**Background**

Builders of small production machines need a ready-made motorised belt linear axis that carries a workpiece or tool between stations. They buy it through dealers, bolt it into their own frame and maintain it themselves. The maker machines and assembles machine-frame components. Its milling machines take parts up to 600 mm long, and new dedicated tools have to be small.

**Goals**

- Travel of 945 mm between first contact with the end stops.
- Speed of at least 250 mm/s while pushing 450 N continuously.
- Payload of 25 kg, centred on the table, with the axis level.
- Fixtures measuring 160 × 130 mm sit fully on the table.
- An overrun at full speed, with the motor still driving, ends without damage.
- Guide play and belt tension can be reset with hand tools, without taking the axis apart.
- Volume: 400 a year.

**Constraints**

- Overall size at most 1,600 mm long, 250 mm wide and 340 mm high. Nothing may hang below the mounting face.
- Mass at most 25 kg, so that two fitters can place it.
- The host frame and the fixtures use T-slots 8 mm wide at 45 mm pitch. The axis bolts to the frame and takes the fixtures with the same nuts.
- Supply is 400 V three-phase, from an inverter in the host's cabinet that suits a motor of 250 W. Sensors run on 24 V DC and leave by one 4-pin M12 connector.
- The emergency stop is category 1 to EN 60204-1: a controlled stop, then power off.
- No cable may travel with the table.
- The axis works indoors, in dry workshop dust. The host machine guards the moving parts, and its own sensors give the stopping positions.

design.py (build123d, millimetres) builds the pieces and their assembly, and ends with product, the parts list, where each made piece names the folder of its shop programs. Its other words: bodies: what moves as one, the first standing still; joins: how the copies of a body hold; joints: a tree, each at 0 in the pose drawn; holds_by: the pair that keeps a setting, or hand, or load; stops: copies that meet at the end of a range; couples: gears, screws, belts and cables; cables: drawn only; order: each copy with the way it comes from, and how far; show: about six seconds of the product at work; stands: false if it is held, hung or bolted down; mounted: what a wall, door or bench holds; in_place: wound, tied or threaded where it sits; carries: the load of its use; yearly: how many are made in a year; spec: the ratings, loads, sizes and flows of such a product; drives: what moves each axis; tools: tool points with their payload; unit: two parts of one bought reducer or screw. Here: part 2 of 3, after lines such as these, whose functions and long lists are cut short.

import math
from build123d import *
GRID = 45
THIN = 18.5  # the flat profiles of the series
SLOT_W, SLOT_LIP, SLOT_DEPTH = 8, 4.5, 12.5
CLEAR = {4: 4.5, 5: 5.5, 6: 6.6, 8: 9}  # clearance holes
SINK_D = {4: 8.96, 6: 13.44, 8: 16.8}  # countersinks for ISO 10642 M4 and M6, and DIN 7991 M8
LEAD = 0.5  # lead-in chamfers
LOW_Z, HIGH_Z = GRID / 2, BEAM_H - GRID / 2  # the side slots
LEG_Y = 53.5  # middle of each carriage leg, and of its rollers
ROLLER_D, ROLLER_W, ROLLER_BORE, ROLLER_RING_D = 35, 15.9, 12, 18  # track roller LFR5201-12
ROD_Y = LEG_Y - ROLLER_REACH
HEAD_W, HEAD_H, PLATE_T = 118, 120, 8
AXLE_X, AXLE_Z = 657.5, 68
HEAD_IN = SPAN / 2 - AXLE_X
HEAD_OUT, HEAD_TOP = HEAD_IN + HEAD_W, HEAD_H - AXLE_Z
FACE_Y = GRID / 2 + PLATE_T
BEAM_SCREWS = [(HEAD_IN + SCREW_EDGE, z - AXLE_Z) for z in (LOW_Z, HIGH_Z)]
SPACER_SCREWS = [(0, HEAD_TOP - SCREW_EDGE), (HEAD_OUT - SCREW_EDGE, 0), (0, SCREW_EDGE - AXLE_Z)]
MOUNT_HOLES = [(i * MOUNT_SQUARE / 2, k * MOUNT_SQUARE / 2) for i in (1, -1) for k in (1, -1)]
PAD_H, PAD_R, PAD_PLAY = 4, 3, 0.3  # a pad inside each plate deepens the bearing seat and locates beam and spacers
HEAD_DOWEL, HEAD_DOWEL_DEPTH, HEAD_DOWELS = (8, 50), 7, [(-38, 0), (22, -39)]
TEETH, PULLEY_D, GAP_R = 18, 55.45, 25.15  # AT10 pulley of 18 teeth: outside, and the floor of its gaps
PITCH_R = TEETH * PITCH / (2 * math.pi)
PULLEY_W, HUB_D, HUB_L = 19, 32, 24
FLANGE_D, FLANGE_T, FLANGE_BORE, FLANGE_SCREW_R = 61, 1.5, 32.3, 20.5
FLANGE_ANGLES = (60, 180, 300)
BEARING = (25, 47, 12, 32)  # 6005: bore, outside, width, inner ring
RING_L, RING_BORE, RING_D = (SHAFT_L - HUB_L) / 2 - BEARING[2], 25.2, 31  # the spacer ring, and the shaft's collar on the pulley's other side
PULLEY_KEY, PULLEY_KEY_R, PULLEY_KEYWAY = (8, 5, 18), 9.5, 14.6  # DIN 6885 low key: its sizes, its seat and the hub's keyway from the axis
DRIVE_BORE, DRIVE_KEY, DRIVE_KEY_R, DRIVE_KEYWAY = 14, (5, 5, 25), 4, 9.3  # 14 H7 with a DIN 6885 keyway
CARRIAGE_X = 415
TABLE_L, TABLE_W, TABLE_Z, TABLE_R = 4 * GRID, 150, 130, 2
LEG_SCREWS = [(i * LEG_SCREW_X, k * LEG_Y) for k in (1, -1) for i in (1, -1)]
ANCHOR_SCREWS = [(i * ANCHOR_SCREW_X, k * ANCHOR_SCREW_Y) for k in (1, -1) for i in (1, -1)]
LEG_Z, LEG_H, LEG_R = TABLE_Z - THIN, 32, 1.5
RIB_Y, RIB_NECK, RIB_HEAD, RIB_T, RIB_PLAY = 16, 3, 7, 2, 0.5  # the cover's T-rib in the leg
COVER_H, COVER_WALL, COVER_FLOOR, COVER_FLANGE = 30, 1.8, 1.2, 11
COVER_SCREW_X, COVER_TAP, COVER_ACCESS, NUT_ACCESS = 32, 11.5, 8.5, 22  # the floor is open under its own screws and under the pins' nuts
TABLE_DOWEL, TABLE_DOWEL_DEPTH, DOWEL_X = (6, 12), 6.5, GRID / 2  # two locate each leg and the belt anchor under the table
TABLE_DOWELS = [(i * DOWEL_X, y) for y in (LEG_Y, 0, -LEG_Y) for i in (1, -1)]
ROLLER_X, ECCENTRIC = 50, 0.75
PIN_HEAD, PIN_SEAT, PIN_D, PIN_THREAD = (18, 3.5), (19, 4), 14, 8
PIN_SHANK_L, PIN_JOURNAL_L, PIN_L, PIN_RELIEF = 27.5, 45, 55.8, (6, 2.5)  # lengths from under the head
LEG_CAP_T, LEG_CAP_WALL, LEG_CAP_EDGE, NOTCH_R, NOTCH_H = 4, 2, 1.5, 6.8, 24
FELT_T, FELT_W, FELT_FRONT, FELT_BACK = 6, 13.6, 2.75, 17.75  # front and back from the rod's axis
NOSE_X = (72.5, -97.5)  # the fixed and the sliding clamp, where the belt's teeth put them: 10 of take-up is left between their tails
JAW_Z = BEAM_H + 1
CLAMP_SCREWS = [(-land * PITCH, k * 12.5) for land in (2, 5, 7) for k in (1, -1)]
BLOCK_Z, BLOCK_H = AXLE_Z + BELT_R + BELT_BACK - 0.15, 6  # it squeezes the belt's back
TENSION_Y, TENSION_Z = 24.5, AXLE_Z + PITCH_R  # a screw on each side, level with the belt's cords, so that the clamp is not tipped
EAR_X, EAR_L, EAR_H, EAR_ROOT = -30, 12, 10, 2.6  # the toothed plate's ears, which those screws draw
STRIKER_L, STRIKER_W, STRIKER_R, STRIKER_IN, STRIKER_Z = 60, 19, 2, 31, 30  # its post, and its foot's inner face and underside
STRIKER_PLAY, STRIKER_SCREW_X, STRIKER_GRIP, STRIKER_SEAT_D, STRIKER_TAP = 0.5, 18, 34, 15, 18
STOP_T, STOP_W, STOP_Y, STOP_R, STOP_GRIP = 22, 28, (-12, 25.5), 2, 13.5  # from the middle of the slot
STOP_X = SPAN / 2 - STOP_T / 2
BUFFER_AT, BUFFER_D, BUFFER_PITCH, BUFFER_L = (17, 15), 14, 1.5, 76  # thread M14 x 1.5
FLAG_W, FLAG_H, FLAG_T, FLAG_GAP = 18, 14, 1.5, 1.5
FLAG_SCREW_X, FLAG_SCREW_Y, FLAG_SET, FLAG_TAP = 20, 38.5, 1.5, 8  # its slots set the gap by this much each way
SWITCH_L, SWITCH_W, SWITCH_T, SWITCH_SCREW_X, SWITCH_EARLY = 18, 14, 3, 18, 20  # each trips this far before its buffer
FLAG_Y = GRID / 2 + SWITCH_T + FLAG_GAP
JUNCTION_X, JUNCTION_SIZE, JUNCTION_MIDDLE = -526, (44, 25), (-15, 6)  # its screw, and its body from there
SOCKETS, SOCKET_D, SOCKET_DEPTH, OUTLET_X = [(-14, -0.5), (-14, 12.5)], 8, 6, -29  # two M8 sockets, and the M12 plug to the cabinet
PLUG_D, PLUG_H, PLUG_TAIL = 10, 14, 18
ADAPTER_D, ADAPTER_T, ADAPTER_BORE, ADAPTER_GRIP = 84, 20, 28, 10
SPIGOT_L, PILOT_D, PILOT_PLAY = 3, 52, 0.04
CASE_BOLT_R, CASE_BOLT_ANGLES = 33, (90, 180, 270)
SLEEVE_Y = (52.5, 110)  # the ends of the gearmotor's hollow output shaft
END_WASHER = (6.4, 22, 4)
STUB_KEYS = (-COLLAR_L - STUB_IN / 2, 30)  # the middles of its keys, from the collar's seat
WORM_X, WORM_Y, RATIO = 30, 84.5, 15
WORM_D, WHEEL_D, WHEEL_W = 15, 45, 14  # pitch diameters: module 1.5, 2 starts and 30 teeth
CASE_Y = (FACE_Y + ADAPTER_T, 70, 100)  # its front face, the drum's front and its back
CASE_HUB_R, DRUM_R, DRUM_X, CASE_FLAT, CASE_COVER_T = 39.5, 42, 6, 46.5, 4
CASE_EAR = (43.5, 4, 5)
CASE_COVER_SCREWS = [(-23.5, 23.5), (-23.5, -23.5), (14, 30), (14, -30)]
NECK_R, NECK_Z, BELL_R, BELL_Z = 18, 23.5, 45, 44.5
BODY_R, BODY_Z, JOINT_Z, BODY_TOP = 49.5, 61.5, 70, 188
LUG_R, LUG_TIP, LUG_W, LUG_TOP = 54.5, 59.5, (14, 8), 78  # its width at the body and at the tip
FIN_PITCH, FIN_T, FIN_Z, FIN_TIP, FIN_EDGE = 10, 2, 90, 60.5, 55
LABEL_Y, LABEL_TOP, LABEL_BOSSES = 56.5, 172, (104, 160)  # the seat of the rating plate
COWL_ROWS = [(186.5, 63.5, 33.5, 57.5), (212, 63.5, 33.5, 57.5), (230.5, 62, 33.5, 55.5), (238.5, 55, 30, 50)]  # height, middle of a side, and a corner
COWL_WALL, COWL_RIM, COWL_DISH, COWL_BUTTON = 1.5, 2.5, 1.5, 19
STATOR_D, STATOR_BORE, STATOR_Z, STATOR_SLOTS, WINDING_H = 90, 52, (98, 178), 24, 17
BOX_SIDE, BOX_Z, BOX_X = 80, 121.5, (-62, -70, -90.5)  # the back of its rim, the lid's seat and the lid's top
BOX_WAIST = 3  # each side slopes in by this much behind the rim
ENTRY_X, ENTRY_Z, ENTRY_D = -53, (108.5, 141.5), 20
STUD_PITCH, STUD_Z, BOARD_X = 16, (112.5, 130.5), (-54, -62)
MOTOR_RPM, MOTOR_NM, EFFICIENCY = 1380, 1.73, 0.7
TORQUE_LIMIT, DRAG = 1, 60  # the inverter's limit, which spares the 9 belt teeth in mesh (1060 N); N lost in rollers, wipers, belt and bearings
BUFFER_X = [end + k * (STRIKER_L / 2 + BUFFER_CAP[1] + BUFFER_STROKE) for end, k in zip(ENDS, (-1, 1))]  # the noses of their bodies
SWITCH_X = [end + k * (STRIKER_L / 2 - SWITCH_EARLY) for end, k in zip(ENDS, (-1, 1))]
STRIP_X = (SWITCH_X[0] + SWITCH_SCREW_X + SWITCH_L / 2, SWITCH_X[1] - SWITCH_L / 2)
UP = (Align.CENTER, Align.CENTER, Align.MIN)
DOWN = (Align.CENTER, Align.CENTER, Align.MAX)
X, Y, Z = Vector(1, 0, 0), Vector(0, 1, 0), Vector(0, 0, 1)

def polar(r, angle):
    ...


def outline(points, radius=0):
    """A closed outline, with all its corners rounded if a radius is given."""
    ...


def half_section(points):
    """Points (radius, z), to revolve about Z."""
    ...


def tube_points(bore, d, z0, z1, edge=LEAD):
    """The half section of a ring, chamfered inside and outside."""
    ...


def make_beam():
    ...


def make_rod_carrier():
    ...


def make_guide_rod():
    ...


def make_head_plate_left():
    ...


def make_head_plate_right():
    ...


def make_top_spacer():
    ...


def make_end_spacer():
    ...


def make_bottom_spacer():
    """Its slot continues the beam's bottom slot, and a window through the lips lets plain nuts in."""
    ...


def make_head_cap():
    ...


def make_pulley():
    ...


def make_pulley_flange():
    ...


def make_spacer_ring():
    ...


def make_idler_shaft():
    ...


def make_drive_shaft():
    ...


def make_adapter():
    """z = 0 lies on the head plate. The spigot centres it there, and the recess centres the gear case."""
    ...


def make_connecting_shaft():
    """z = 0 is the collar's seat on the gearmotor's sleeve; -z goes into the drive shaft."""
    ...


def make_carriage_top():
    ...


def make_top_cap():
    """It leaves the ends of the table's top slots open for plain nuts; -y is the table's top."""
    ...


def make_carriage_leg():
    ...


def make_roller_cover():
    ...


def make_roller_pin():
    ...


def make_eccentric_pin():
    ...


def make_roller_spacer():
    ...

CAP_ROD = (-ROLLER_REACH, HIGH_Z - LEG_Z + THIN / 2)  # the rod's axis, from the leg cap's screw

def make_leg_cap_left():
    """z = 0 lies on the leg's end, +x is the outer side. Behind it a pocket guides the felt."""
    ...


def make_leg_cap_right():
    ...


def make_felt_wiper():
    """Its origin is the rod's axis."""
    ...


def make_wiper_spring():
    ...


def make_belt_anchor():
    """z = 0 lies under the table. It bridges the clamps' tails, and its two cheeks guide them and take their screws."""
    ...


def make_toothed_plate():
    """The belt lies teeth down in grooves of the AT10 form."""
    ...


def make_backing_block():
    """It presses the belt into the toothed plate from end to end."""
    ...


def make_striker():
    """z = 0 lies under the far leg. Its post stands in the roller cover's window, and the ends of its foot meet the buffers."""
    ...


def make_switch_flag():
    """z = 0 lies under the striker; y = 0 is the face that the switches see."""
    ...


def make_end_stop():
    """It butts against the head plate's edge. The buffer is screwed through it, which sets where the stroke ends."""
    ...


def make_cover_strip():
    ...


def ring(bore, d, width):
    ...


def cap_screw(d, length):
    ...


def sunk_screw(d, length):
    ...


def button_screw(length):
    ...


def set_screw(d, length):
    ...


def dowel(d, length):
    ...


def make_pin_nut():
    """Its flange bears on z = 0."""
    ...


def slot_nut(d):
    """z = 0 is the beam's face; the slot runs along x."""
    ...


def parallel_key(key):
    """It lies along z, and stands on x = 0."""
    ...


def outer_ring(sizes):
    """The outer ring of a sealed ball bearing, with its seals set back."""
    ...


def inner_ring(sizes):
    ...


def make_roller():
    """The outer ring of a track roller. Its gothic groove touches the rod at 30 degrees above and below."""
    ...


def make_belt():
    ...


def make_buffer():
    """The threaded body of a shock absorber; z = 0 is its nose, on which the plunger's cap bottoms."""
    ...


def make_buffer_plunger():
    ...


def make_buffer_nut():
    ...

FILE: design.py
def make_limit_switch():
    """Its body drops into the slot from the front, and its flange is screwed onto the beam's face, z = 0. The lead leaves toward -x."""
    with BuildPart() as p:
        with BuildSketch():
            with Locations((SWITCH_SCREW_X / 2, 0)):
                RectangleRounded(SWITCH_L + SWITCH_SCREW_X, SWITCH_W, 2)
        extrude(amount=SWITCH_T)
        Box(SWITCH_L, SLOT_W - 0.2, 11, align=DOWN)
        with Locations((SWITCH_SCREW_X, 0, SWITCH_T)):
            CounterSinkHole(CLEAR[4] / 2, SINK_D[4] / 2, counter_sink_angle=90)
    return p.part


def m8_pins():
    """The three pins of an M8 connector; their pattern keys it."""
    with BuildSketch() as s:
        with PolarLocations(1.7, 3, -90, 180, endpoint=True):
            Circle(0.5)
    return s.sketch


def make_switch_plug():
    """An angled M8 plug; its coupling nut bears on z = 0, and the lead leaves toward +x."""
    with BuildPart() as p:
        Cylinder(PLUG_D / 2, PLUG_H + PLUG_D / 2, align=UP)
        fillet(p.edges().group_by(Axis.Z)[-1], 2)
        with BuildSketch(Plane((0, 0, PLUG_H), z_dir=X)):
            Circle(3.5)
        extrude(amount=PLUG_TAIL)
        Cylinder(SOCKET_D / 2, SOCKET_DEPTH - 0.5, align=DOWN)
        extrude(m8_pins(), SOCKET_DEPTH + 3, dir=-Z)
    return p.part


def make_junction_box():
    """Its screw is the origin, and a rib in the slot keeps it straight. Both switches' sockets and the keyed M12 plug point outward."""
    outlet = (OUTLET_X, JUNCTION_MIDDLE[1])
    with BuildPart() as p:
        with BuildSketch():
            with Locations(JUNCTION_MIDDLE):
                RectangleRounded(*JUNCTION_SIZE, 3)
        extrude(amount=STOP_GRIP)
        with Locations((OUTLET_X, 0)):
            Box(14, SLOT_W - 0.2, 3, align=DOWN)
        Hole(CLEAR[6] / 2)
        with Locations(*[(x, y, STOP_GRIP) for x, y in SOCKETS]):
            Hole(SOCKET_D / 2, SOCKET_DEPTH)
        with BuildSketch(Plane.XY.offset(STOP_GRIP)):
            with Locations(*SOCKETS):
                add(m8_pins())
        extrude(amount=-SOCKET_DEPTH - 4, mode=Mode.SUBTRACT)
        with Locations((*outlet, STOP_GRIP)):
            Cylinder(6, 13, align=UP)
        with BuildSketch(Plane((*outlet, STOP_GRIP + 13))):
            Circle(4.2)
            with Locations(polar(4.2, 0)):
                Circle(0.9, mode=Mode.SUBTRACT)
            with PolarLocations(2.5, 4, 45):
                Circle(0.5, mode=Mode.SUBTRACT)
        extrude(amount=-9, mode=Mode.SUBTRACT)
    return p.part


# ======== The gearmotor's parts. The case's origin is the output axis, at y = 0 of the beam; the motor's is its own axis.

SLEEVE_BEARING, SLEEVE_BEARING_Y, SLEEVE_SEAL_Y = (25, 37, 7, 28.8), (62, 94), (53, 103)  # 6805
SLEEVE_SHOULDER_D, SLEEVE_FLOAT = 35, 0.1  # a shoulder between each of these bearings and its seal takes the wheel's thrust
WORM_BEARINGS = [((8, 22, 7, 12.5), -36), ((20, 42, 12, 27), 47), ((15, 35, 11, 21.4), 187)]  # 608, 6004 and 6202, with their heights
BORE_CLIP, SHAFT_CLIP = (37, 44.5, 1.75), (19, 24, 1.2)  # DIN 472 42 and DIN 471 20 hold the 6004 against the worm's thrust; the 608 and the 6202 float
BORE_CLIP_Z, SHAFT_CLIP_Z = WORM_BEARINGS[1][1] + WORM_BEARINGS[1][0][2], WORM_BEARINGS[1][1] - SHAFT_CLIP[2]
CLIP_PLAY, CLIP_GAP, BOSS_TOP, WORM_FLOAT = 0.1, 3, 65, 0.5
INPUT_SEAL, INPUT_SEAL_Z, GEAR_ROOM_R, FAN_Z = (20, 30, 7), 36, 26.5, 206
SHIELD_Z, SHIELD_GRIP, SPIGOT_WALL = 196, 4, 2  # the rear shield's seat, on four lugs under the cowl
SHIELD_SCREWS = [polar(LUG_R, 45 + 90 * k) for k in range(4)]
SLOT_MOUTH = 2  # the winding is drawn into each stator slot through it


def across(y):
    """A sketch plane at y, with the product's x and z as its axes; it extrudes toward -y."""
    return Plane.XZ.offset(-y)


def motor_lugs():
    root, tip = LUG_W[0] / 2, LUG_W[1] / 2
    lug = outline([(BODY_R - 2, -root), (LUG_TIP, -tip), (LUG_TIP, tip), (BODY_R - 2, root)], 1)
    with BuildSketch() as s:
        with PolarLocations(0, 4):
            add(lug)
    return s.sketch


def clip_groove(d, floor, z, t):
    """The half section of the groove for a circlip t thick, from z upward, in a bore or shaft of diameter d."""
    return [(d / 2, z), (floor / 2, z), (floor / 2, z + t + CLIP_PLAY), (d / 2, z + t + CLIP_PLAY)]


def circlip(bore, d, t):
    with BuildPart() as p:
        add(ring(bore, d, t))
        Box(d, CLIP_GAP, t, align=(Align.MIN, Align.CENTER, Align.MIN), mode=Mode.SUBTRACT)
    return p.part


def make_gear_case():
    """Gear case, neck and motor flange in one die casting. A spigot on the flange centres the motor's housing."""
    front, drum, back = CASE_Y
    foot, spigot, rim = WORM_BEARINGS[0][1] - 4, (STATOR_D - PILOT_PLAY) / 2, JOINT_Z + SPIGOT_L
    with BuildPart() as p:
        with BuildSketch(across(back)):
            Circle(CASE_HUB_R)
        extrude(amount=back - front)
        with BuildSketch(across(back)):
            with Locations((DRUM_X, 0)):
                Circle(DRUM_R)
            split(bisect_by=Plane.YZ.offset(CASE_FLAT), keep=Keep.BOTTOM)
        extrude(amount=back - drum)
        with BuildSketch(across(front)):
            Circle((PILOT_D - PILOT_PLAY) / 2)
        extrude(amount=SPIGOT_L - 0.5)
        with BuildSketch(Plane.XY.offset(foot)):
            with Locations((WORM_X, WORM_Y)):
                Circle(back - WORM_Y - 0.5)
            with Locations((WORM_X, drum)):
                Rectangle(CASE_FLAT - WORM_X, back - drum - 4, align=(Align.MIN, Align.MIN))
        extrude(amount=NECK_Z - foot)
        with Locations((WORM_X, WORM_Y)):
            add(revolve(half_section([(0, NECK_Z - 1.5), (NECK_R, NECK_Z - 1.5), (NECK_R, BELL_Z), (BELL_R - 1, BELL_Z), (BELL_R, BELL_Z + 1), (BELL_R, BODY_Z - 3),
                                      (BODY_R, BODY_Z), (BODY_R, JOINT_Z), (spigot, JOINT_Z), (spigot, rim - LEAD), (spigot - LEAD, rim), (0, rim)]), Axis.Z, mode=Mode.PRIVATE))
            add(extrude(Plane.XY.offset(BODY_Z) * motor_lugs(), JOINT_Z - BODY_Z, mode=Mode.PRIVATE))
            (low, low_z), (high, high_z) = WORM_BEARINGS[:2]
            groove = clip_groove(high[1], BORE_CLIP[1], BORE_CLIP_Z - CLIP_PLAY, BORE_CLIP[2])
            bore = [(0, low_z - 1), (9, low_z - 1), (9, low_z), (low[1] / 2, low_z), (low[1] / 2, INPUT_SEAL_Z), (INPUT_SEAL[1] / 2, INPUT_SEAL_Z), (INPUT_SEAL[1] / 2, high_z),
                    (high[1] / 2, high_z), *groove, (high[1] / 2, BOSS_TOP), (25, BOSS_TOP), (26, BELL_Z + 5), (BELL_R - 5, BELL_Z + 5), (BELL_R - 4, BODY_Z), (spigot - SPIGOT_WALL, rim), (0, rim)]
            add(revolve(half_section(bore), Axis.Z, mode=Mode.PRIVATE), mode=Mode.SUBTRACT)
        with Locations(*[Location((WORM_X + x, WORM_Y + y, BODY_Z), (180, 0, 0)) for x, y in (polar(LUG_R, 90 * k) for k in range(4))]):
            CounterBoreHole(CLEAR[4] / 2, 3.7, 4.2, JOINT_Z - BODY_Z)
        for r, deep in ((GEAR_ROOM_R, back - drum - 3), (SLEEVE_BEARING[1] / 2, back - SLEEVE_BEARING_Y[0]), (SLEEVE_SHOULDER_D / 2, back)):
            with BuildSketch(across(back)):
                Circle(r)
            extrude(amount=deep, mode=Mode.SUBTRACT)
        with BuildSketch(across(SLEEVE_SEAL_Y[0] + SLEEVE_BEARING[2])):  # the seal's seat
            Circle(SLEEVE_BEARING[1] / 2)
        extrude(amount=back, mode=Mode.SUBTRACT)
        with BuildSketch(across(back)):
            with Locations(*[polar(CASE_BOLT_R, a) for a in CASE_BOLT_ANGLES]):
                Circle(CLEAR[6] / 2)
        extrude(amount=back, mode=Mode.SUBTRACT)
        with BuildSketch(across(back)):
            with Locations(*CASE_COVER_SCREWS):
                Circle(4 / 2)
        extrude(amount=10, mode=Mode.SUBTRACT)
        with Locations(Plane((0, WORM_Y, 0), z_dir=(-0.4, 0, -1))):  # the filling hole
            Cylinder(4, CASE_HUB_R + 2, align=UP, mode=Mode.SUBTRACT)
    return p.part


def make_gear_cover():
    """Its face, like the oil plug's thread, is sealed with anaerobic flange sealant."""
    back = CASE_Y[2]
    with BuildPart() as p:
        with BuildSketch(across(back)):
            Circle(CASE_HUB_R - 0.5)
            SlotCenterPoint((CASE_HUB_R, CASE_EAR[1]), CASE_EAR[:2], 2 * CASE_EAR[2])
        extrude(amount=-CASE_COVER_T)
        for r, y0, y1 in ((GEAR_ROOM_R, SLEEVE_BEARING_Y[1], back), (23, back, SLEEVE_Y[1] + 1)):
            with BuildSketch(across(y1)):
                Circle(r)
            extrude(amount=y1 - y0)
        for y, way in ((SLEEVE_BEARING_Y[1] + SLEEVE_BEARING[2] + SLEEVE_FLOAT, 1), (SLEEVE_SEAL_Y[1], -1)):  # the seats of bearing and seal
            with BuildSketch(across(y)):
                Circle(SLEEVE_BEARING[1] / 2)
            extrude(amount=way * back, mode=Mode.SUBTRACT)
        with BuildSketch(across(SLEEVE_Y[1] + 1)):
            Circle(SLEEVE_SHOULDER_D / 2)
            with Locations(*[polar(CASE_BOLT_R, a) for a in CASE_BOLT_ANGLES]):
                Circle(CLEAR[6] / 2)
            with Locations(*CASE_COVER_SCREWS):
                Circle(CLEAR[4] / 2)
        extrude(amount=20, mode=Mode.SUBTRACT)
        with Locations((WORM_X, WORM_Y, NECK_Z - 2)):
            Cylinder(NECK_R + 0.5, BELL_Z, align=UP, mode=Mode.SUBTRACT)
    return p.part


def make_oil_plug():
    with BuildPart() as p:
        Cylinder(4, 8, align=DOWN)
        with BuildSketch():
            RegularPolygon(2, 6, major_radius=False)
        extrude(amount=-4, mode=Mode.SUBTRACT)
    return p.part


def make_output_sleeve():
    """It lies along z, with the beam's middle at z = 0."""
    with BuildPart() as p:
        revolve(half_section(tube_points(DRIVE_BORE, SLEEVE_BEARING[0], *SLEEVE_Y)), Axis.Z)
        revolve(half_section(tube_points(DRIVE_BORE + 6, SLEEVE_BEARING[3] - 0.8, SLEEVE_BEARING_Y[0] + SLEEVE_BEARING[2], SLEEVE_BEARING_Y[1])), Axis.Z)
        Box(DRIVE_KEYWAY, DRIVE_KEY[0], SLEEVE_Y[1], align=(Align.MIN, Align.CENTER, Align.MIN), mode=Mode.SUBTRACT)
    return p.part


def make_worm_wheel():
    # A bronze rim with its throat; its 30 teeth are left out
    with BuildPart() as p:
        with BuildSketch(Plane.XZ):
            add(outline(tube_points(SLEEVE_BEARING[3] - 0.8, WHEEL_D + 4.5, -WHEEL_W / 2, WHEEL_W / 2)))
            with Locations((WORM_X, 0)):
                Circle(WORM_D / 2 + 0.1, mode=Mode.SUBTRACT)
        revolve(axis=Axis.Z)
    return p.part


def make_worm_shaft():
    # Motor shaft and worm in one piece; the worm is a cylinder of its pitch diameter
    (low, low_z), (high, high_z), (rear, rear_z) = WORM_BEARINGS
    steps = [(low[0], low_z + low[2] + WORM_FLOAT), (11, -14), (WORM_D, 14), (11, 24), (high[0], high_z + high[2]), (24, STATOR_Z[0]), (20, rear_z), (rear[0], FAN_Z + 20)]
    with BuildPart() as p:
        for (d, top), (_, bottom) in zip(steps, [(0, low_z)] + steps):
            with Locations((0, 0, bottom)):
                Cylinder(d / 2, top - bottom, align=UP)
        revolve(half_section(clip_groove(high[0], SHAFT_CLIP[0], SHAFT_CLIP_Z, SHAFT_CLIP[2])), Axis.Z, mode=Mode.SUBTRACT)
    return p.part


def lip_seal(bore, d, width):
    r = bore / 2
    with BuildPart() as p:
        revolve(half_section([(r + 0.5, width), (d / 2, width), (d / 2, 0), (d / 2 - 1.2, 0), (d / 2 - 1.2, width - 1.5), (r + 2, width - 1.5), (r + 2, 1), (r + 0.8, 1), (r - 0.3, 2), (r + 0.5, 4)]), Axis.Z)
    return p.part


def make_cage_rotor():
    low, high = STATOR_Z
    with BuildPart() as p:
        revolve(half_section(tube_points(20, STATOR_BORE - 0.6, low, high)), Axis.Z)
        revolve(half_section(tube_points(32, STATOR_BORE - 3, low - 8, high + 8, 1)), Axis.Z)
    return p.part


def stator_slots():
    with BuildSketch() as s:
        with PolarLocations(STATOR_BORE / 2 + 7, STATOR_SLOTS):
            SlotOverall(11, 4)
    return s.sketch


def make_stator_core():
    low, high = STATOR_Z
    with BuildPart() as p:
        with BuildSketch(Plane.XY.offset(low)):
            Circle(STATOR_D / 2)
            Circle(STATOR_BORE / 2, mode=Mode.SUBTRACT)
            add(stator_slots(), mode=Mode.SUBTRACT)
            with PolarLocations(STATOR_BORE / 2, STATOR_SLOTS):
                Rectangle(2 * SLOT_MOUTH, SLOT_MOUTH, mode=Mode.SUBTRACT)
        extrude(amount=high - low)
    return p.part


def make_stator_winding():
    low, high = STATOR_Z
    with BuildPart() as p:
        with BuildSketch(Plane.XZ):
            with Locations(*[(STATOR_BORE / 2 + 8, z) for z in (low - WINDING_H / 2 - 1, high + WINDING_H / 2 + 1)]):
                RectangleRounded(15, WINDING_H - 2, 5)
        revolve(axis=Axis.Z)
        extrude(Plane.XY.offset(low - WINDING_H / 2) * stator_slots(), high - low + WINDING_H)
    return p.part


def make_motor_housing():
    """Fins stand square to the four sides; the terminal box takes their place on -x."""
    sag = FIN_TIP - FIN_EDGE
    crown = ((3 * FIN_PITCH) ** 2 + sag**2) / (2 * sag)
    with BuildSketch() as fins:
        with Locations((FIN_TIP, 0)):
            with GridLocations(0, FIN_PITCH, 1, 7):
                Rectangle(FIN_TIP - 36, FIN_T, align=(Align.MAX, Align.CENTER))
        with Locations((FIN_TIP - crown, 0)):
            Circle(crown, mode=Mode.INTERSECT)
    with BuildPart() as p:
        with BuildSketch(Plane.XY.offset(FIN_Z)):
            with PolarLocations(0, 4):
                add(fins.sketch)
        extrude(amount=BODY_TOP - FIN_Z)
        with Locations((0, -LABEL_Y, LABEL_TOP)):
            Box(BOX_SIDE, 10, LABEL_TOP, align=(Align.CENTER, Align.MAX, Align.MAX), mode=Mode.SUBTRACT)
        with Locations((-32, 0, BOX_Z + BOX_SIDE / 2 + 1)):
            Box(40, BOX_SIDE, BOX_SIDE, align=(Align.MAX, Align.CENTER, Align.MAX), mode=Mode.SUBTRACT)
        with Locations((0, 0, JOINT_Z)):
            Cylinder(BODY_R, SHIELD_Z - JOINT_Z, align=UP)
        extrude(Plane.XY.offset(JOINT_Z) * motor_lugs(), LUG_TOP - JOINT_Z)
        extrude(Location((0, 0, BODY_TOP), 45) * motor_lugs(), SHIELD_Z - BODY_TOP)
        with Locations(*[Plane((0, -LABEL_Y - 0.5, z), z_dir=-Y) for z in LABEL_BOSSES]):
            Cylinder(4, 10, align=DOWN)
            Hole(1.5, 7)
        Hole(STATOR_D / 2)
        with Locations(*[(*polar(LUG_R, 90 * k), LUG_TOP) for k in range(4)]):
            Hole(4 / 2, LUG_TOP - JOINT_Z)
        with Locations(*[(x, y, SHIELD_Z) for x, y in SHIELD_SCREWS]):
            Hole(4 / 2, SHIELD_Z - BODY_TOP)
        with Locations((-BODY_R, 0, STATOR_Z[0] - 7)):  # the way of the winding's leads
            Box(24, 2 * STUD_PITCH + 16, 9, mode=Mode.SUBTRACT)
    return p.part


def cowl_outline(row, inset=0):
    """A square with bowed sides and flat corners."""
    z, middle, along, out = row
    along, out = along - inset * math.tan(math.radians(22.5)), out - inset
    with BuildSketch() as side:
        with BuildLine():
            for k in range(4):
                a, b, c, d = [Vector(*q).rotate(Axis.Z, 90 * k) for q in ((out, -along), (middle - inset, 0), (out, along), (along, out))]
                ThreePointArc(a, b, c)
                Line(c, d)
        make_face()
    return Plane.XY.offset(z) * side.sketch


def make_rear_shield():
    """It carries the rear bearing, and the cowl on four arms, through which it is screwed to the housing."""
    rear, rear_z = WORM_BEARINGS[2]
    seat, spigot = rear_z + rear[2] + 1, STATOR_D / 2
    top, inner = seat + 3.5, spigot - SPIGOT_WALL
    with BuildPart() as p:
        with BuildSketch(Plane.XY.offset(SHIELD_Z)):
            for angle in (45, -45):
                Rectangle(2 * COWL_ROWS[0][1] + 4, 12, rotation=angle)
        extrude(amount=top - SHIELD_Z)
        loft([cowl_outline(row, COWL_WALL) for row in COWL_ROWS[:-1]], ruled=True, mode=Mode.INTERSECT)
        Cylinder(BODY_R - 2, FAN_Z, align=UP, mode=Mode.SUBTRACT)
        revolve(half_section([(rear[1] / 2, rear_z), (21.5, rear_z), (22.5, seat), (inner - 3, seat), (inner, SHIELD_Z), (inner, SHIELD_Z - SPIGOT_L), (spigot, SHIELD_Z - SPIGOT_L),
                              (spigot, SHIELD_Z), (BODY_R, SHIELD_Z), (BODY_R, top), (8, top), (8, seat), (rear[1] / 2, seat)]), Axis.Z)
        with Locations(*[(x, y, top) for x, y in SHIELD_SCREWS]):
            CounterBoreHole(CLEAR[4] / 2, 3.7, top - SHIELD_Z - SHIELD_GRIP)
    return p.part


def make_fan():
    with BuildPart() as p:
        with BuildSketch():
            with PolarLocations(30, 9):
                Rectangle(42, 1.5)
        extrude(amount=20)
        revolve(half_section([(7.5, 0), (BODY_R - 4, 0), (BODY_R - 4, 1.5), (12, 4), (12, 20), (7.5, 20)]), Axis.Z)
    return p.part


def make_fan_cowl():
    """Air enters by eight slits inside the rim, and leaves along the fins."""
    top = COWL_ROWS[-1]
    floor = top[0] - COWL_DISH
    inside = COWL_ROWS[:-1] + [(floor - COWL_WALL, top[1] + 2, top[2] + 1, top[3] + 1.5)]
    with BuildPart() as p:
        loft([cowl_outline(row) for row in COWL_ROWS], ruled=True)
        loft([cowl_outline(row, COWL_WALL) for row in inside], ruled=True, mode=Mode.SUBTRACT)
        extrude(cowl_outline(top, COWL_RIM), COWL_DISH, dir=-Z, mode=Mode.SUBTRACT)
        with BuildSketch(Plane.XY.offset(floor)):
            add(cowl_outline((0, *top[1:]), COWL_RIM))
            add(cowl_outline((0, *top[1:]), COWL_RIM + 2.5), mode=Mode.SUBTRACT)
            with PolarLocations(0, 4):
                Rectangle(2 * top[1], 5, mode=Mode.SUBTRACT)
                Rectangle(3 * top[1], 5, rotation=45, mode=Mode.SUBTRACT)
        extrude(amount=-COWL_WALL, mode=Mode.SUBTRACT)
        with Locations((0, 0, floor)):
            Cylinder(COWL_BUTTON / 2, COWL_DISH, align=UP)
    return p.part


def box_plane(x):
    """A sketch plane in the middle of the terminal box; it extrudes away from the motor."""
    return Plane((x, 0, BOX_Z), x_dir=-Y, z_dir=-X)


BOX_SCREWS = [(i * (BOX_SIDE / 2 - 4.75), k * (BOX_SIDE / 2 - 4.75)) for i in (1, -1) for k in (1, -1)]


def box_room():
    with BuildSketch() as s:
        Rectangle(BOX_SIDE - 9, BOX_SIDE - 9)
        with Locations(*BOX_SCREWS):
            Circle(5, mode=Mode.SUBTRACT)
    return s.sketch


def make_terminal_box():
    """It sits on the housing like a saddle, and has an M20 entry above a closed knock-out in its near side."""
    rim, seat, _ = BOX_X
    wide, waist = BOX_SIDE / 2, BOX_SIDE / 2 - BOX_WAIST
    half = [(seat, wide), (rim, wide), (rim + BOX_WAIST, waist), (-32, waist)]
    with BuildPart() as p:
        extrude(Plane.XY.offset(BOX_Z) * outline(half + [(x, -y) for x, y in reversed(half)]), BOX_SIDE / 2, both=True)
        with Locations(*[Plane((ENTRY_X, -BOX_SIDE / 2 - 1.5, z), z_dir=-Y) for z in ENTRY_Z]):
            Cylinder(13, 5, align=DOWN)
        extrude(box_plane(seat) * box_room(), seat, mode=Mode.SUBTRACT)
        with Locations((BOARD_X[0], 0, sum(STUD_Z) / 2)):  # the bridge under the terminal board
            Box(8, 3 * STUD_PITCH, BOX_SIDE - 4, align=(Align.MIN, Align.CENTER, Align.CENTER))
        with Locations((BOARD_X[0], 0, STATOR_Z[0] - 7)):
            Box(30, 3 * STUD_PITCH + 2, 10, mode=Mode.SUBTRACT)
        Cylinder(BODY_R, BODY_TOP, align=UP, mode=Mode.SUBTRACT)
        for z, d, depth in zip(ENTRY_Z, (16, ENTRY_D), (4.5, 8)):
            with Locations(Plane((ENTRY_X, -BOX_SIDE / 2 - 1.5, z), z_dir=-Y)):
                Hole(d / 2, depth)
        with BuildSketch(box_plane(seat)):
            with Locations(*BOX_SCREWS):
                Circle(4 / 2)
        extrude(amount=-10, mode=Mode.SUBTRACT)
    return p.part


def make_box_gasket():
    with BuildPart() as p:
        with BuildSketch(box_plane(BOX_X[1] + 0.05)):
            Rectangle(BOX_SIDE - 1, BOX_SIDE - 1)
            add(box_room(), mode=Mode.SUBTRACT)
            with Locations(*BOX_SCREWS):
                Circle(CLEAR[4] / 2, mode=Mode.SUBTRACT)
        extrude(amount=0.6)
    return p.part


def make_box_lid():
    seat, top = BOX_X[1] - 0.5, BOX_X[2]
    with BuildPart() as p:
        with BuildSketch(box_plane(seat)):
            Rectangle(BOX_SIDE - 3, BOX_SIDE - 3)
            with Locations(*BOX_SCREWS):
                Rectangle(9.5, 9.5)
        extrude(amount=seat - top)
        with BuildSketch(box_plane(seat)):
            Rectangle(BOX_SIDE, BOX_SIDE)
        extrude(amount=2)
        extrude(box_plane(seat) * box_room(), seat - top - 2.5, mode=Mode.SUBTRACT)
        with Locations(*[box_plane(top) * Location(q) for q in BOX_SCREWS]):
            CounterBoreHole(CLEAR[4] / 2, 3.7, 8)
    return p.part


def make_entry_plug():
    with BuildPart() as p:
        with BuildSketch():
            RegularPolygon(12, 8, major_radius=False)
        extrude(amount=4)
        Cylinder(ENTRY_D / 2, 6, align=DOWN)
        with Locations((0, 0, 4)):
            Box(12, 1.6, 5, mode=Mode.SUBTRACT)
    return p.part


STUDS = [(k * STUD_PITCH, z) for z in STUD_Z for k in (-1, 0, 1)]  # U1, V1, W1 below; W2, U2, V2 above
EARTH_STUD = (0, BOX_Z + 28)


def make_terminal_board():
    with BuildPart() as p:
        with BuildSketch(box_plane(BOARD_X[0])):
            RectangleRounded(3 * STUD_PITCH, 2 * (STUD_Z[1] - STUD_Z[0]) - 4, 3)
        extrude(amount=BOARD_X[0] - BOARD_X[1])
    return p.part


def make_terminal_stud():
    """An M4 stud with the nut that holds its ring lugs."""
    with BuildPart() as p:
        Cylinder(2, 14, align=UP)
        with BuildSketch():
            RegularPolygon(3.5, 6, major_radius=False)
        extrude(amount=7)
    return p.part


def make_star_link():
    with BuildPart() as p:
        with BuildSketch():
            SlotCenterToCenter(2 * STUD_PITCH, 8)
            with GridLocations(STUD_PITCH, 0, 3, 1):
                Circle(2, mode=Mode.SUBTRACT)
        extrude(amount=1)
    return p.part


# ======== Places


def at(origin, z=Z, x=None):
    """The place whose own z and x point along the given directions."""
    return Location(Plane(origin, x_dir=x, z_dir=z))


HEADS = [Location((-AXLE_X, 0, AXLE_Z), (0, 0, 180)), Location((AXLE_X, 0, AXLE_Z))]  # drive, idler
AXLES = [at((-AXLE_X, 0, AXLE_Z), Y, Z), at((AXLE_X, 0, AXLE_Z), Y, Z) * Rot(0, 0, 180 / TEETH)]  # +x is the pulley's keyway
OUTPUT = AXLES[0] * Rot(0, 0, 180)  # +x is the drive bore's keyway
FLIP = Rot(180, 0, 0)
FACES = (Location(), FLIP)
SIDES = (Location(), Rot(0, 0, 180))  # far, near
CARRIAGE = Pos(CARRIAGE_X, 0, 0)
LEGS = [CARRIAGE * side * Pos(0, LEG_Y, LEG_Z) for side in SIDES]
LEG_ENDS = [(leg * at((k * TABLE_L / 2, 0, -THIN / 2), k * X, k * Y), k) for leg in LEGS for k in (1, -1)]
PINS = [leg * Pos(k * ROLLER_X, 0, -PIN_SEAT[1]) for leg in LEGS for k in (1, -1)]  # the first two are eccentric
ROLLERS = [Pos(pin.position.X + ECCENTRIC * (n < 2), pin.position.Y, HIGH_Z) for n, pin in enumerate(PINS)]
CLAMPS = [CARRIAGE * Pos(x, 0, 0) * side for x, side in zip(NOSE_X, SIDES)]
TENSION = [[clamp * at((EAR_X, k * TENSION_Y, TENSION_Z), X) for k in (1, -1)] for clamp in CLAMPS]
STRIKER = CARRIAGE * Pos(0, LEG_Y, LEG_Z - LEG_H)
BUFFER_Y, BUFFER_Z = GRID / 2 + BUFFER_AT[0], LOW_Z + BUFFER_AT[1]
BUFFERS = [at((x, BUFFER_Y, BUFFER_Z), way, Y) for x, way in zip(BUFFER_X, (X, -X))]
GEARS = Pos(-AXLE_X, 0, AXLE_Z)
MOTOR = GEARS * Pos(WORM_X, WORM_Y, 0)


def far_slot(x):
    """On the beam's far face, over the lower slot."""
    return at((x, GRID / 2, LOW_Z), Y, X)


PLUGS = [far_slot(JUNCTION_X) * Pos(x, y, STOP_GRIP) for x, y in SOCKETS]


def plate_screws(side, places):
    """The screws of both plates on the far (1) or the near (-1) side."""
    return [at((end * (AXLE_X + x), side * FACE_Y, AXLE_Z + z), side * Y, X) for end in (-1, 1) for x, z in places]


if __name__ == "__main__":
    carrier, rod, plate_left, plate_right = make_rod_carrier(), make_guide_rod(), make_head_plate_left(), make_head_plate_right()
    top_spacer, end_spacer, bottom_spacer, head_cap = make_top_spacer(), make_end_spacer(), make_bottom_spacer(), make_head_cap()
    pulley, flange, spacer_ring = make_pulley(), make_pulley_flange(), make_spacer_ring()
    leg, cover, top_cap, felt, spring = make_carriage_leg(), make_roller_cover(), make_top_cap(), make_felt_wiper(), make_wiper_spring()
    cap_left, cap_right, plain_pin, eccentric_pin = make_leg_cap_left(), make_leg_cap_right(), make_roller_pin(), make_eccentric_pin()
    roller, roller_ring, roller_spacer = make_roller(), ring(ROLLER_BORE, ROLLER_RING_D, ROLLER_W), make_roller_spacer()
    jaw, block, stop, switch, plug = make_toothed_plate(), make_backing_block(), make_end_stop(), make_limit_switch(), make_switch_plug()
    buffer, plunger, buffer_nut, head_dowel, table_dowel = make_buffer(), make_buffer_plunger(), make_buffer_nut(), dowel(*HEAD_DOWEL), dowel(*TABLE_DOWEL)
    bearing_outer, bearing_inner, pulley_key, drive_key = outer_ring(BEARING), inner_ring(BEARING), parallel_key(PULLEY_KEY), parallel_key(DRIVE_KEY)
    plate_screw, leg_screw, anchor_screw, cap_fixing = sunk_screw(8, 20), sunk_screw(8, 35), sunk_screw(8, 25), sunk_screw(6, 16)
    adapter_screw, slot_screw, case_bolt = (cap_screw(6, length) for length in (20, 25, 65))
    clamp_screw, ear_screw, tension_screw, striker_screw = sunk_screw(4, 12), cap_screw(5, 25), cap_screw(5, 50), cap_screw(8, 50)
    flange_screw, cover_screw, grub = button_screw(8), button_screw(12), set_screw(6, 10)
    nut_m8, nut_m6, nut_m4, pin_nut = slot_nut(8), slot_nut(6), slot_nut(4), make_pin_nut()
    sleeve_outer, sleeve_inner, sleeve_seal = outer_ring(SLEEVE_BEARING), inner_ring(SLEEVE_BEARING), lip_seal(*SLEEVE_BEARING[:3])
    motor_screw, lid_screw, stud = cap_screw(4, 10), cap_screw(4, 20), make_terminal_stud()
    wiper = [end * Pos(k * CAP_ROD[0], CAP_ROD[1], LEG_CAP_WALL - FELT_T / 2) * Rot(0, 0, 90 - 90 * k) for end, k in LEG_ENDS]
    assembly = Compound(children=[
        Location() * make_beam(),  # Beam-1
        *[side * Pos(0, GRID / 2, HIGH_Z) * carrier for side in SIDES],  # Rod carrier
        *[side * at((0, ROD_Y, HIGH_Z), X) * rod for side in SIDES],  # Guide rod
        *[head * at((0, FACE_Y, 0), -Y, X) * plate_left for head in HEADS],  # Head plate left
        *[head * at((0, -FACE_Y, 0), Y, -X) * plate_right for head in HEADS],  # Head plate right

        *[head * Pos(HEAD_OUT, 0, HEAD_TOP) * top_spacer for head in HEADS],  # Top spacer
        *[head * at((HEAD_OUT, 0, HEAD_TOP), X, Z) * end_spacer for head in HEADS],  # End spacer
        *[head * at((HEAD_OUT - THIN, 0, -AXLE_Z), -Z, X) * bottom_spacer for head in HEADS],  # Bottom spacer
        *[head * at((HEAD_IN, 0, HEAD_TOP - THIN / 2), -X, Y) * head_cap for head in HEADS],  # Head cap
        *[place * plate_screw for side in (1, -1) for place in plate_screws(side, BEAM_SCREWS + SPACER_SCREWS)],  # Plate screw
        *[place * Pos(0, 0, -PLATE_T) * nut_m8 for side in (1, -1) for place in plate_screws(side, BEAM_SCREWS)],  # Head slot nut
        *[at((end * (AXLE_X + x), FACE_Y - PLATE_T - PAD_H + HEAD_DOWEL_DEPTH, AXLE_Z + z), -Y) * head_dowel for end in (-1, 1) for x, z in HEAD_DOWELS],  # Head dowel
        OUTPUT * make_drive_shaft(),  # Drive shaft-1
        AXLES[1] * Rot(0, 0, 180) * make_idler_shaft(),  # Idler shaft-1
        *[axle * pulley for axle in AXLES],  # Pulley
        *[axle * Pos(PULLEY_KEY_R, 0, 0) * pulley_key for axle in AXLES],  # Pulley key
        *[axle * at((PULLEY_KEY_R + PULLEY_KEY[1] + 10, 0, 0), X) * grub for axle in AXLES],  # Set screw
        *[axle * face * Pos(0, 0, PULLEY_W / 2) * flange for axle in AXLES for face in FACES],  # Pulley flange
        *[axle * face * Pos(*polar(FLANGE_SCREW_R, a), PULLEY_W / 2 + FLANGE_T) * flange_screw for axle in AXLES for face in FACES for a in FLANGE_ANGLES],  # Flange screw
        *[axle * FLIP * Pos(0, 0, HUB_L / 2) * spacer_ring for axle in AXLES],  # Spacer ring
        *[axle * face * Pos(0, 0, HUB_L / 2 + RING_L) * bearing_inner for axle in AXLES for face in FACES],  # Bearing inner ring
        *[axle * face * Pos(0, 0, HUB_L / 2 + RING_L) * bearing_outer for axle in AXLES for face in FACES],  # Bearing outer ring
        Pos(0, 0, AXLE_Z) * make_belt(),  # Belt-1
        CARRIAGE * Pos(0, 0, TABLE_Z) * make_carriage_top(),  # Carriage top-1
        *[CARRIAGE * side * at((0, TABLE_W / 2, TABLE_Z - THIN / 2), Y, X) * top_cap for side in SIDES],  # Top cap
        *[CARRIAGE * Pos(x, y, TABLE_Z) * leg_screw for x, y in LEG_SCREWS],  # Leg screw
        *[CARRIAGE * Pos(x, y, TABLE_Z) * anchor_screw for x, y in ANCHOR_SCREWS],  # Anchor screw
        *[CARRIAGE * Pos(x, y, LEG_Z + TABLE_DOWEL_DEPTH) * FLIP * table_dowel for x, y in TABLE_DOWELS],  # Table dowel
        *[place * leg for place in LEGS],  # Carriage leg
        *[place * Pos(0, 0, -LEG_H) * cover for place in LEGS],  # Roller cover
        *[place * Pos(k * COVER_SCREW_X, RIB_Y, -LEG_H - COVER_WALL) * FLIP * cover_screw for place in LEGS for k in (1, -1)],  # Cover screw
        *[place * eccentric_pin for place in PINS[:2]],  # Eccentric pin
        *[place * plain_pin for place in PINS[2:]],  # Roller pin
        *[place * Pos(0, 0, ROLLER_W / 2) * roller_spacer for place in ROLLERS],  # Roller spacer
        *[place * roller for place in ROLLERS],  # Roller
        *[place * Pos(0, 0, -ROLLER_W / 2) * roller_ring for place in ROLLERS],  # Roller inner ring
        *[place * Pos(0, 0, -ROLLER_W / 2) * FLIP * pin_nut for place in ROLLERS],  # Pin nut
        *[end * cap_left for end, k in LEG_ENDS if k > 0],  # Leg cap left
        *[end * cap_right for end, k in LEG_ENDS if k < 0],  # Leg cap right
        *[end * Pos(0, 0, LEG_CAP_T) * cap_fixing for end, k in LEG_ENDS],  # Cap screw
        *[place * felt for place in wiper],  # Felt wiper
        *[place * at((FELT_BACK, 0, 0), X) * spring for place in wiper],  # Wiper spring
        CARRIAGE * Pos(0, 0, LEG_Z) * make_belt_anchor(),  # Belt anchor-1
        *[clamp * Pos(0, 0, JAW_Z) * jaw for clamp in CLAMPS],  # Toothed plate
        *[clamp * Pos(0, 0, BLOCK_Z) * block for clamp in CLAMPS],  # Backing block
        *[clamp * Pos(x, y, BLOCK_Z + BLOCK_H) * clamp_screw for clamp in CLAMPS for x, y in CLAMP_SCREWS],  # Clamp screw
        *[place * ear_screw for place in TENSION[0]],  # Ear screw
        *[place * tension_screw for place in TENSION[1]],  # Tension screw
        STRIKER * make_striker(),  # Striker-1
        *[STRIKER * Pos(k * STRIKER_SCREW_X, 0, -STRIKER_GRIP) * FLIP * striker_screw for k in (1, -1)],  # Striker screw
        CARRIAGE * at((0, FLAG_Y, STRIKER_Z), -Z, -X) * make_switch_flag(),  # Switch flag-1
        *[CARRIAGE * at((k * FLAG_SCREW_X, FLAG_SCREW_Y, STRIKER_Z - FLAG_T), -Z) * flange_screw for k in (1, -1)],  # Flag screw
        *[at((k * STOP_X, GRID / 2, LOW_Z), X, Y) * stop for k in (-1, 1)],  # End stop
        *[place * buffer for place in BUFFERS],  # Buffer
        *[place * plunger for place in BUFFERS],  # Buffer plunger
        *[at((k * (STOP_X - STOP_T / 2), BUFFER_Y, BUFFER_Z), -k * X, Y) * buffer_nut for k in (-1, 1)],  # Buffer nut
        *[far_slot(x) * nut_m6 for x in (-STOP_X, STOP_X, JUNCTION_X)],  # Slot nut
        *[far_slot(x) * Pos(0, 0, STOP_GRIP) * slot_screw for x in (-STOP_X, STOP_X, JUNCTION_X)],  # Slot screw
        *[far_slot(x) * switch for x in SWITCH_X],  # Limit switch
        *[far_slot(x + SWITCH_SCREW_X) * nut_m4 for x in SWITCH_X],  # Switch nut
        *[far_slot(x + SWITCH_SCREW_X) * Pos(0, 0, SWITCH_T) * clamp_screw for x in SWITCH_X],  # Switch screw
        far_slot(sum(STRIP_X) / 2) * make_cover_strip(),  # Cover strip-1
        far_slot(JUNCTION_X) * make_junction_box(),  # Junction box-1
        *[place * plug for place in PLUGS],  # Switch plug
        GEARS * at((0, FACE_Y, 0), Y, X) * make_adapter(),  # Adapter-1
        *[GEARS * at((x, FACE_Y + ADAPTER_GRIP, z), Y) * adapter_screw for x, z in MOUNT_HOLES],  # Adapter screw
        OUTPUT * Pos(0, 0, SLEEVE_Y[0]) * make_connecting_shaft(),  # Connecting shaft-1
        *[OUTPUT * Pos(DRIVE_KEY_R, 0, SLEEVE_Y[0] + z) * drive_key for z in STUB_KEYS],  # Drive key
        OUTPUT * Pos(0, 0, SLEEVE_Y[1]) * ring(*END_WASHER),  # Retaining washer-1
        OUTPUT * Pos(0, 0, SLEEVE_Y[1] + END_WASHER[2]) * cap_screw(6, 20),  # Retaining screw-1
        *[GEARS * at((x, CASE_Y[2] + CASE_COVER_T, z), Y) * case_bolt for x, z in (polar(CASE_BOLT_R, a) for a in CASE_BOLT_ANGLES)],  # Case bolt
        GEARS * make_gear_case(),  # Gear case-1
        GEARS * make_gear_cover(),  # Gear cover-1
        *[GEARS * at((x, CASE_Y[2] + CASE_COVER_T, z), Y) * motor_screw for x, z in CASE_COVER_SCREWS],  # Gearmotor screw
        *[MOTOR * Pos(*polar(LUG_R, 90 * k), BODY_Z + 4.2) * FLIP * motor_screw for k in range(4)],  # Gearmotor screw
        GEARS * at((0, WORM_Y, 0), (-0.4, 0, -1)) * Pos(0, 0, CASE_HUB_R) * make_oil_plug(),  # Oil plug-1
        OUTPUT * make_output_sleeve(),  # Output sleeve-1
        OUTPUT * Pos(0, 0, WORM_Y) * make_worm_wheel(),  # Worm wheel-1
        *[OUTPUT * Pos(0, 0, y) * sleeve_inner for y in SLEEVE_BEARING_Y],  # Output bearing inner
        *[OUTPUT * Pos(0, 0, y) * sleeve_outer for y in SLEEVE_BEARING_Y],  # Output bearing outer
        *[OUTPUT * place * sleeve_seal for place in (Pos(0, 0, SLEEVE_SEAL_Y[0] + 7) * FLIP, Pos(0, 0, SLEEVE_SEAL_Y[1]))],  # Output seal
        MOTOR * make_worm_shaft(),  # Worm shaft-1
        MOTOR * Pos(0, 0, WORM_BEARINGS[0][1]) * inner_ring(WORM_BEARINGS[0][0]),  # Worm bearing inner-1
        MOTOR * Pos(0, 0, WORM_BEARINGS[0][1]) * outer_ring(WORM_BEARINGS[0][0]),  # Worm bearing outer-1
        MOTOR * Pos(0, 0, WORM_BEARINGS[1][1]) * inner_ring(WORM_BEARINGS[1][0]),  # Front bearing inner-1
        MOTOR * Pos(0, 0, WORM_BEARINGS[1][1]) * outer_ring(WORM_BEARINGS[1][0]),  # Front bearing outer-1
        MOTOR * Pos(0, 0, BORE_CLIP_Z) * circlip(*BORE_CLIP),  # Bore circlip-1
        MOTOR * Pos(0, 0, SHAFT_CLIP_Z) * circlip(*SHAFT_CLIP),  # Shaft circlip-1
        MOTOR * Pos(0, 0, WORM_BEARINGS[2][1]) * inner_ring(WORM_BEARINGS[2][0]),  # Rear bearing inner-1
        MOTOR * Pos(0, 0, WORM_BEARINGS[2][1]) * outer_ring(WORM_BEARINGS[2][0]),  # Rear bearing outer-1
        MOTOR * Pos(0, 0, WORM_BEARINGS[2][1] + WORM_BEARINGS[2][0][2]) * ring(29, 34.5, 1),  # Wave washer-1
        MOTOR * Pos(0, 0, INPUT_SEAL_Z) * lip_seal(*INPUT_SEAL),  # Input seal-1
        MOTOR * make_cage_rotor(),  # Cage rotor-1
        MOTOR * make_stator_core(),  # Stator core-1
        MOTOR * make_stator_winding(),  # Stator winding-1
        MOTOR * make_motor_housing(),  # Motor housing-1
        MOTOR * make_rear_shield(),  # Rear shield-1
        *[MOTOR * Pos(x, y, SHIELD_Z + SHIELD_GRIP) * motor_screw for x, y in SHIELD_SCREWS],  # Shield screw
        MOTOR * Pos(0, 0, FAN_Z) * make_fan(),  # Fan-1
        MOTOR * make_fan_cowl(),  # Fan cowl-1
        MOTOR * make_terminal_box(),  # Terminal box-1
        MOTOR * make_box_gasket(),  # Box gasket-1
        MOTOR * make_box_lid(),  # Box lid-1
        *[MOTOR * Location(box_plane(BOX_X[2] + 8)) * Location(q) * lid_screw for q in BOX_SCREWS],  # Lid screw
        MOTOR * at((ENTRY_X, -BOX_SIDE / 2 - 1.5, ENTRY_Z[1]), -Y, X) * make_entry_plug(),  # Entry plug-1
        MOTOR * make_terminal_board(),  # Terminal board-1
        *[MOTOR * at((BOARD_X[1], y, z), -X, Y) * stud for y, z in STUDS],  # Terminal stud
        MOTOR * at((BOARD_X[0], *EARTH_STUD), -X, Y) * stud,  # Earth stud-1
        MOTOR * at((BOARD_X[1] - 7, 0, STUD_Z[1]), -X, Y) * make_star_link(),  # Star link-1
    ])


# ======== The product


def copies(name, *numbers):
    return [f"{name}-{n}" for n in numbers]


def every(name, count):
    return copies(name, *range(1, count + 1))


def made(folder, material, finish, **more):
    return {"folder": folder, "material": material, "finish": finish, **more}


def thread(d, pitch, z0, z1, male, x=0, y=0):
    return [{"male": male, "d": d, "pitch": pitch, "from": [x, y, z0], "to": [x, y, z1]}]


def pin_thread(offset):
    return thread(PIN_THREAD, 1.25, -PIN_JOURNAL_L - PIN_RELIEF[1], -PIN_L, True, offset)


def din7991(length, finish):
    return {"bought": f"countersunk socket screw DIN7991 M8x{length}", "material": "steel", "finish": finish, "threads": thread(8, 1.25, 4 - SINK_D[8] / 2, -length, True)}


def in_gearmotor(material, finish, grams):
    return {"bought": GEARMOTOR, "material": material, "finish": finish, "grams": grams}


def put(names, way=None, travel=None):
    step = {"put": [names] if isinstance(names, str) else names}
    return step if way is None else {**step, "from": list(way), "travel": travel}


GEARMOTOR = "worm gearbox 15:1 with three-phase motor, frame 63, 230/400 V 0.25 kW, hollow shaft 14"
ABSORBER = "hydraulic shock absorber M14x1.5, 12 stroke, 20 J, 1500 N, for 180 to 400 kg, with cap, return spring and built-in stop"
PROFILE, BAR, FREE_STEEL = "aluminium 6063-T6", "aluminium 6061-T6", "free-cutting steel 11SMnPb30"
ANODISED, BLACK, MOTOR_GREY = "#c9c7cd anodised aluminium", "#141414 plastic", "#6f7072 paint"
THRUST, PEAK_THRUST = (math.floor(share * MOTOR_NM * RATIO * EFFICIENCY * 1000 / PITCH_R - DRAG) for share in (1, TORQUE_LIMIT))

gearmotor_pieces = {
    "Gear case": in_gearmotor("aluminium A380", MOTOR_GREY, 720), "Gear cover": in_gearmotor("aluminium A380", MOTOR_GREY, 60),
    "Gearmotor screw": in_gearmotor("steel", "zinc steel", 2), "Oil plug": in_gearmotor("steel", "zinc steel", 3),
    "Output sleeve": in_gearmotor("steel C45", "steel", 170), "Worm wheel": in_gearmotor("phosphor bronze", "bronze", 135),
    "Output bearing inner": in_gearmotor("bearing steel 100Cr6", "steel", 8), "Output bearing outer": in_gearmotor("bearing steel 100Cr6", "steel", 14),
    "Output seal": in_gearmotor("rubber NBR", "black rubber", 5), "Input seal": in_gearmotor("rubber NBR", "black rubber", 4),
    "Worm shaft": in_gearmotor("case-hardening steel 16MnCr5", "steel", 540),
    "Worm bearing inner": in_gearmotor("bearing steel 100Cr6", "steel", 4), "Worm bearing outer": in_gearmotor("bearing steel 100Cr6", "steel", 8),
    "Front bearing inner": in_gearmotor("bearing steel 100Cr6", "steel", 23), "Front bearing outer": in_gearmotor("bearing steel 100Cr6", "steel", 46),
    "Rear bearing inner": in_gearmotor("bearing steel 100Cr6", "steel", 15), "Rear bearing outer": in_gearmotor("bearing steel 100Cr6", "steel", 30),
    "Bore circlip": in_gearmotor("spring steel", "blackened steel", 6), "Shaft circlip": in_gearmotor("spring steel", "blackened steel", 1), "Shield screw": in_gearmotor("steel", "zinc steel", 2),
    "Wave washer": in_gearmotor("spring steel", "blackened steel", 1), "Cage rotor": in_gearmotor("electrical steel M400-50A", "steel", 990),
    "Stator core": in_gearmotor("electrical steel M400-50A", "steel", 2000), "Stator winding": in_gearmotor("copper", "copper", 760),
    "Motor housing": in_gearmotor("aluminium A380", MOTOR_GREY, 600), "Rear shield": in_gearmotor("aluminium A380", MOTOR_GREY, 140),
    "Fan": in_gearmotor("PP", BLACK, 28), "Fan cowl": in_gearmotor("steel DC01", MOTOR_GREY, 300),
    "Terminal box": in_gearmotor("aluminium A380", MOTOR_GREY, 120), "Box gasket": in_gearmotor("rubber NBR", "#555658 rubber", 1),
    "Box lid": in_gearmotor("aluminium A380", MOTOR_GREY, 85), "Lid screw": in_gearmotor("steel", "zinc steel", 3),
    "Entry plug": in_gearmotor("PA6", MOTOR_GREY, 4), "Terminal board": in_gearmotor("bakelite", "#5a3a22 plastic", 17),
    "Terminal stud": in_gearmotor("brass C360", "brass", 3), "Earth stud": in_gearmotor("brass C360", "brass", 3), "Star link": in_gearmotor("brass C260", "brass", 2),
}
gearmotor_counts = {"Gearmotor screw": 8, "Output bearing inner": 2, "Output bearing outer": 2, "Output seal": 2, "Shield screw": 4, "Lid screw": 4, "Terminal stud": 6}
gearmotor = [name for piece in gearmotor_pieces for name in every(piece, gearmotor_counts.get(piece, 1))]


def pulley_set(n, shaft):
    """A pulley on its shaft, between its two bearings. Each is pressed until it stops: on the collar, or on the ring behind the pulley."""
    outward = AXLES[n - 1].x_axis.direction
    steps = [put(shaft), put(f"Pulley key-{n}", outward, 10), put(f"Pulley-{n}", NEAR, 45), put(f"Set screw-{n}", outward, 15), put(f"Spacer ring-{n}", NEAR, 20)]
    for k, way in ((2 * n - 1, FAR), (2 * n, NEAR)):
        steps += [put(f"Pulley flange-{k}", way, 20), put(copies("Flange screw", 3 * k - 2, 3 * k - 1, 3 * k), way, 20), put([f"Bearing inner ring-{k}", f"Bearing outer ring-{k}"], way, 15)]
    return {"group": f"pulley set {n}", "steps": steps}


def leg_set(n, pins):
    """A leg with its two rollers. A bar through the leg's outer slot holds each pin while its nut is driven; the eccentric ones are turned open, and their nuts only nipped."""
    both = (2 * n - 1, 2 * n)
    steps = [put(f"Carriage leg-{n}"), put(every(pins, 2), UPWARD, 62), put(copies("Roller spacer", *both), BELOW, 30)]
    steps += [put([f"Roller-{k}", f"Roller inner ring-{k}"], BELOW, 26) for k in both]
    return {"group": f"leg {n}", "steps": steps + [put(copies("Pin nut", *both), BELOW, 10)]}


def clamp_set(n):
    """A clamp, which is closed on its end of the slack belt outside the carriage."""
    count = len(CLAMP_SCREWS)
    screws = copies("Clamp screw", *range(count * (n - 1) + 1, count * n + 1))
    return {"group": f"clamp {n}", "steps": [put(f"Toothed plate-{n}"), put(f"Backing block-{n}", UPWARD, 10), put(screws, UPWARD, 15)]}


def stop_set(n, inward):
    """An end stop, with its buffer set to length and locked."""
    return {"group": f"stop {n}", "steps": [put(f"End stop-{n}"), put([f"Buffer-{n}", f"Buffer plunger-{n}"], inward, 50), put(f"Buffer nut-{n}", inward, 85)]}


def wiper_set(n, cap):
    """A leg cap with its spring and felt."""
    way = (0, -1 if n < 3 else 1, 0)
    return {"group": f"wiper {n}", "steps": [put(cap), put(f"Wiper spring-{n}", way, 35), put(f"Felt wiper-{n}", way, 22)]}


def hinge(name, on, place, axis):
    return {"name": name, "type": "hinge", "on": on, "moves": name, "at": list(place.position), "axis": list(axis)}


def lead(d, finish, *points):
    """A lead on the frame, through (point, direction) pairs."""
    return {"d": d, "finish": finish, "through": [["frame", list(point), list(way)] for point, way in points]}


def winding_lead(y, z, finish):
    """From the lower winding head, through the housing's window, to the stud at (y, z) of the terminal board."""
    start, x = STATOR_Z[0] - 7, BOARD_X[1] - 4
    lane = y if z == STUD_Z[0] else y + 6
    side = 0 if z == STUD_Z[0] else 1
    points = [((-math.sqrt((STATOR_BORE / 2 + 15.5) ** 2 - lane**2), lane, start), -X), ((x + 8, lane, start), -X), ((x, lane, start + 8), Z), ((x, lane - 1.2 * side, z - 3.5 * (1 - side)), Z)]
    return lead(1.6, finish, *[((MOTOR * Pos(point)).position, way) for point, way in points])


def switch_lead(n, *bypass):
    """From a switch along the slot, out of it behind the flag's last reach, and into the tail of its plug."""
    tail, bend, z = (PLUGS[n] * Pos(PLUG_TAIL, 0, PLUG_H)).position, 3 * LEAD_D, LOW_Z + 2 - 4 * n
    return lead(LEAD_D, "black rubber", ((SWITCH_X[n] - SWITCH_L / 2, LEAD_Y, LOW_Z), -X), *[(point, -X) for point in bypass], ((tail.X + 2 * bend, LEAD_Y, z), -X),
                ((tail.X + bend, LEAD_Y + bend, z), Y), (tail, -X))


LEAD_D, LEAD_Y, BYPASS = 3, GRID / 2 - 8, (GRID / 2 - 6.5, LOW_Z - 9)  # the idler end's lead passes the other switch behind the slot's lower lip
UPWARD, BELOW, FAR, NEAR, LEFT, RIGHT = (0, 0, 1), (0, 0, -1), (0, 1, 0), (0, -1, 0), (-1, 0, 0), (1, 0, 0)

product = {
    "name": "Toothed-belt linear axis with worm gearmotor",
    "yearly": 400,
    "pieces": {
        "Beam": made("beam", PROFILE, ANODISED),
        "Rod carrier": made("rod_carrier", PROFILE, ANODISED, set=True),
        "Guide rod": made("guide_rod", "hardened shaft steel", "chrome"),
        "Head plate left": made("head_plate_left", BAR, ANODISED),
        "Head plate right": made("head_plate_right", BAR, ANODISED),
        "Top spacer": made("top_spacer", PROFILE, ANODISED),
        "End spacer": made("end_spacer", PROFILE, ANODISED),
        "Bottom spacer": made("bottom_spacer", PROFILE, ANODISED),
        "Head cap": made("head_cap", "PA6", BLACK),
        "Drive shaft": made("drive_shaft", "steel C45", "steel"),
        "Idler shaft": made("idler_shaft", "steel C45", "steel"),
        "Pulley": made("pulley", BAR, "aluminium"),
        "Pulley flange": made("pulley_flange", "steel DC01", "zinc steel"),
        "Spacer ring": made("spacer_ring", FREE_STEEL, "blackened steel"),
        "Carriage top": made("carriage_top", PROFILE, ANODISED),
        "Top cap": made("top_cap", "PA6", BLACK),
        "Carriage leg": made("carriage_leg", PROFILE, ANODISED),
        "Roller cover": made("roller_cover", PROFILE, ANODISED),
        "Eccentric pin": made("eccentric_pin", "alloy steel 42CrMo4", "blackened steel", threads=pin_thread(ECCENTRIC)),
        "Roller pin": made("roller_pin", "alloy steel 42CrMo4", "blackened steel", threads=pin_thread(0)),
        "Roller spacer": made("roller_spacer", FREE_STEEL, "blackened steel"),
        "Leg cap left": made("leg_cap_left", "PA6", BLACK),
        "Leg cap right": made("leg_cap_right", "PA6", BLACK),
        "Felt wiper": made("felt_wiper", "felt", "#b9b07a felt"),
        "Wiper spring": made("wiper_spring", "stainless steel 304", "stainless steel"),
        "Belt anchor": made("belt_anchor", FREE_STEEL, "blackened steel"),
        "Toothed plate": made("toothed_plate", FREE_STEEL, "blackened steel"),
        "Backing block": made("backing_block", BAR, ANODISED),
        "Striker": made("striker", BAR, ANODISED),
        "Switch flag": made("switch_flag", "galvanised steel DX51D", "zinc steel"),
        "End stop": made("end_stop", BAR, ANODISED, threads=thread(BUFFER_D, BUFFER_PITCH, STOP_T / 2, -STOP_T / 2, False, *BUFFER_AT)),
        "Cover strip": made("cover_strip", "PVC", "#8c8c90 plastic"),
        "Adapter": made("adapter", BAR, "#1c1c1e anodised aluminium"),
        "Connecting shaft": made("connecting_shaft", "steel C45", "blackened steel"),
        "Belt": {"bought": "toothed belt AT10 x 16, polyurethane with steel cords, open-ended, 2800 long", "material": "TPU", "finish": "#ebecd6 plastic", "grams": 280},
        "Bearing inner ring": {"bought": "BEARING 6005", "finish": "steel"},
        "Bearing outer ring": {"bought": "BEARING 6005", "finish": "blackened steel"},
        "Roller": {"bought": "track roller bearing LFR5201-12, 12 x 35 x 15.9", "material": "bearing steel 100Cr6", "finish": "steel", "grams": 50},
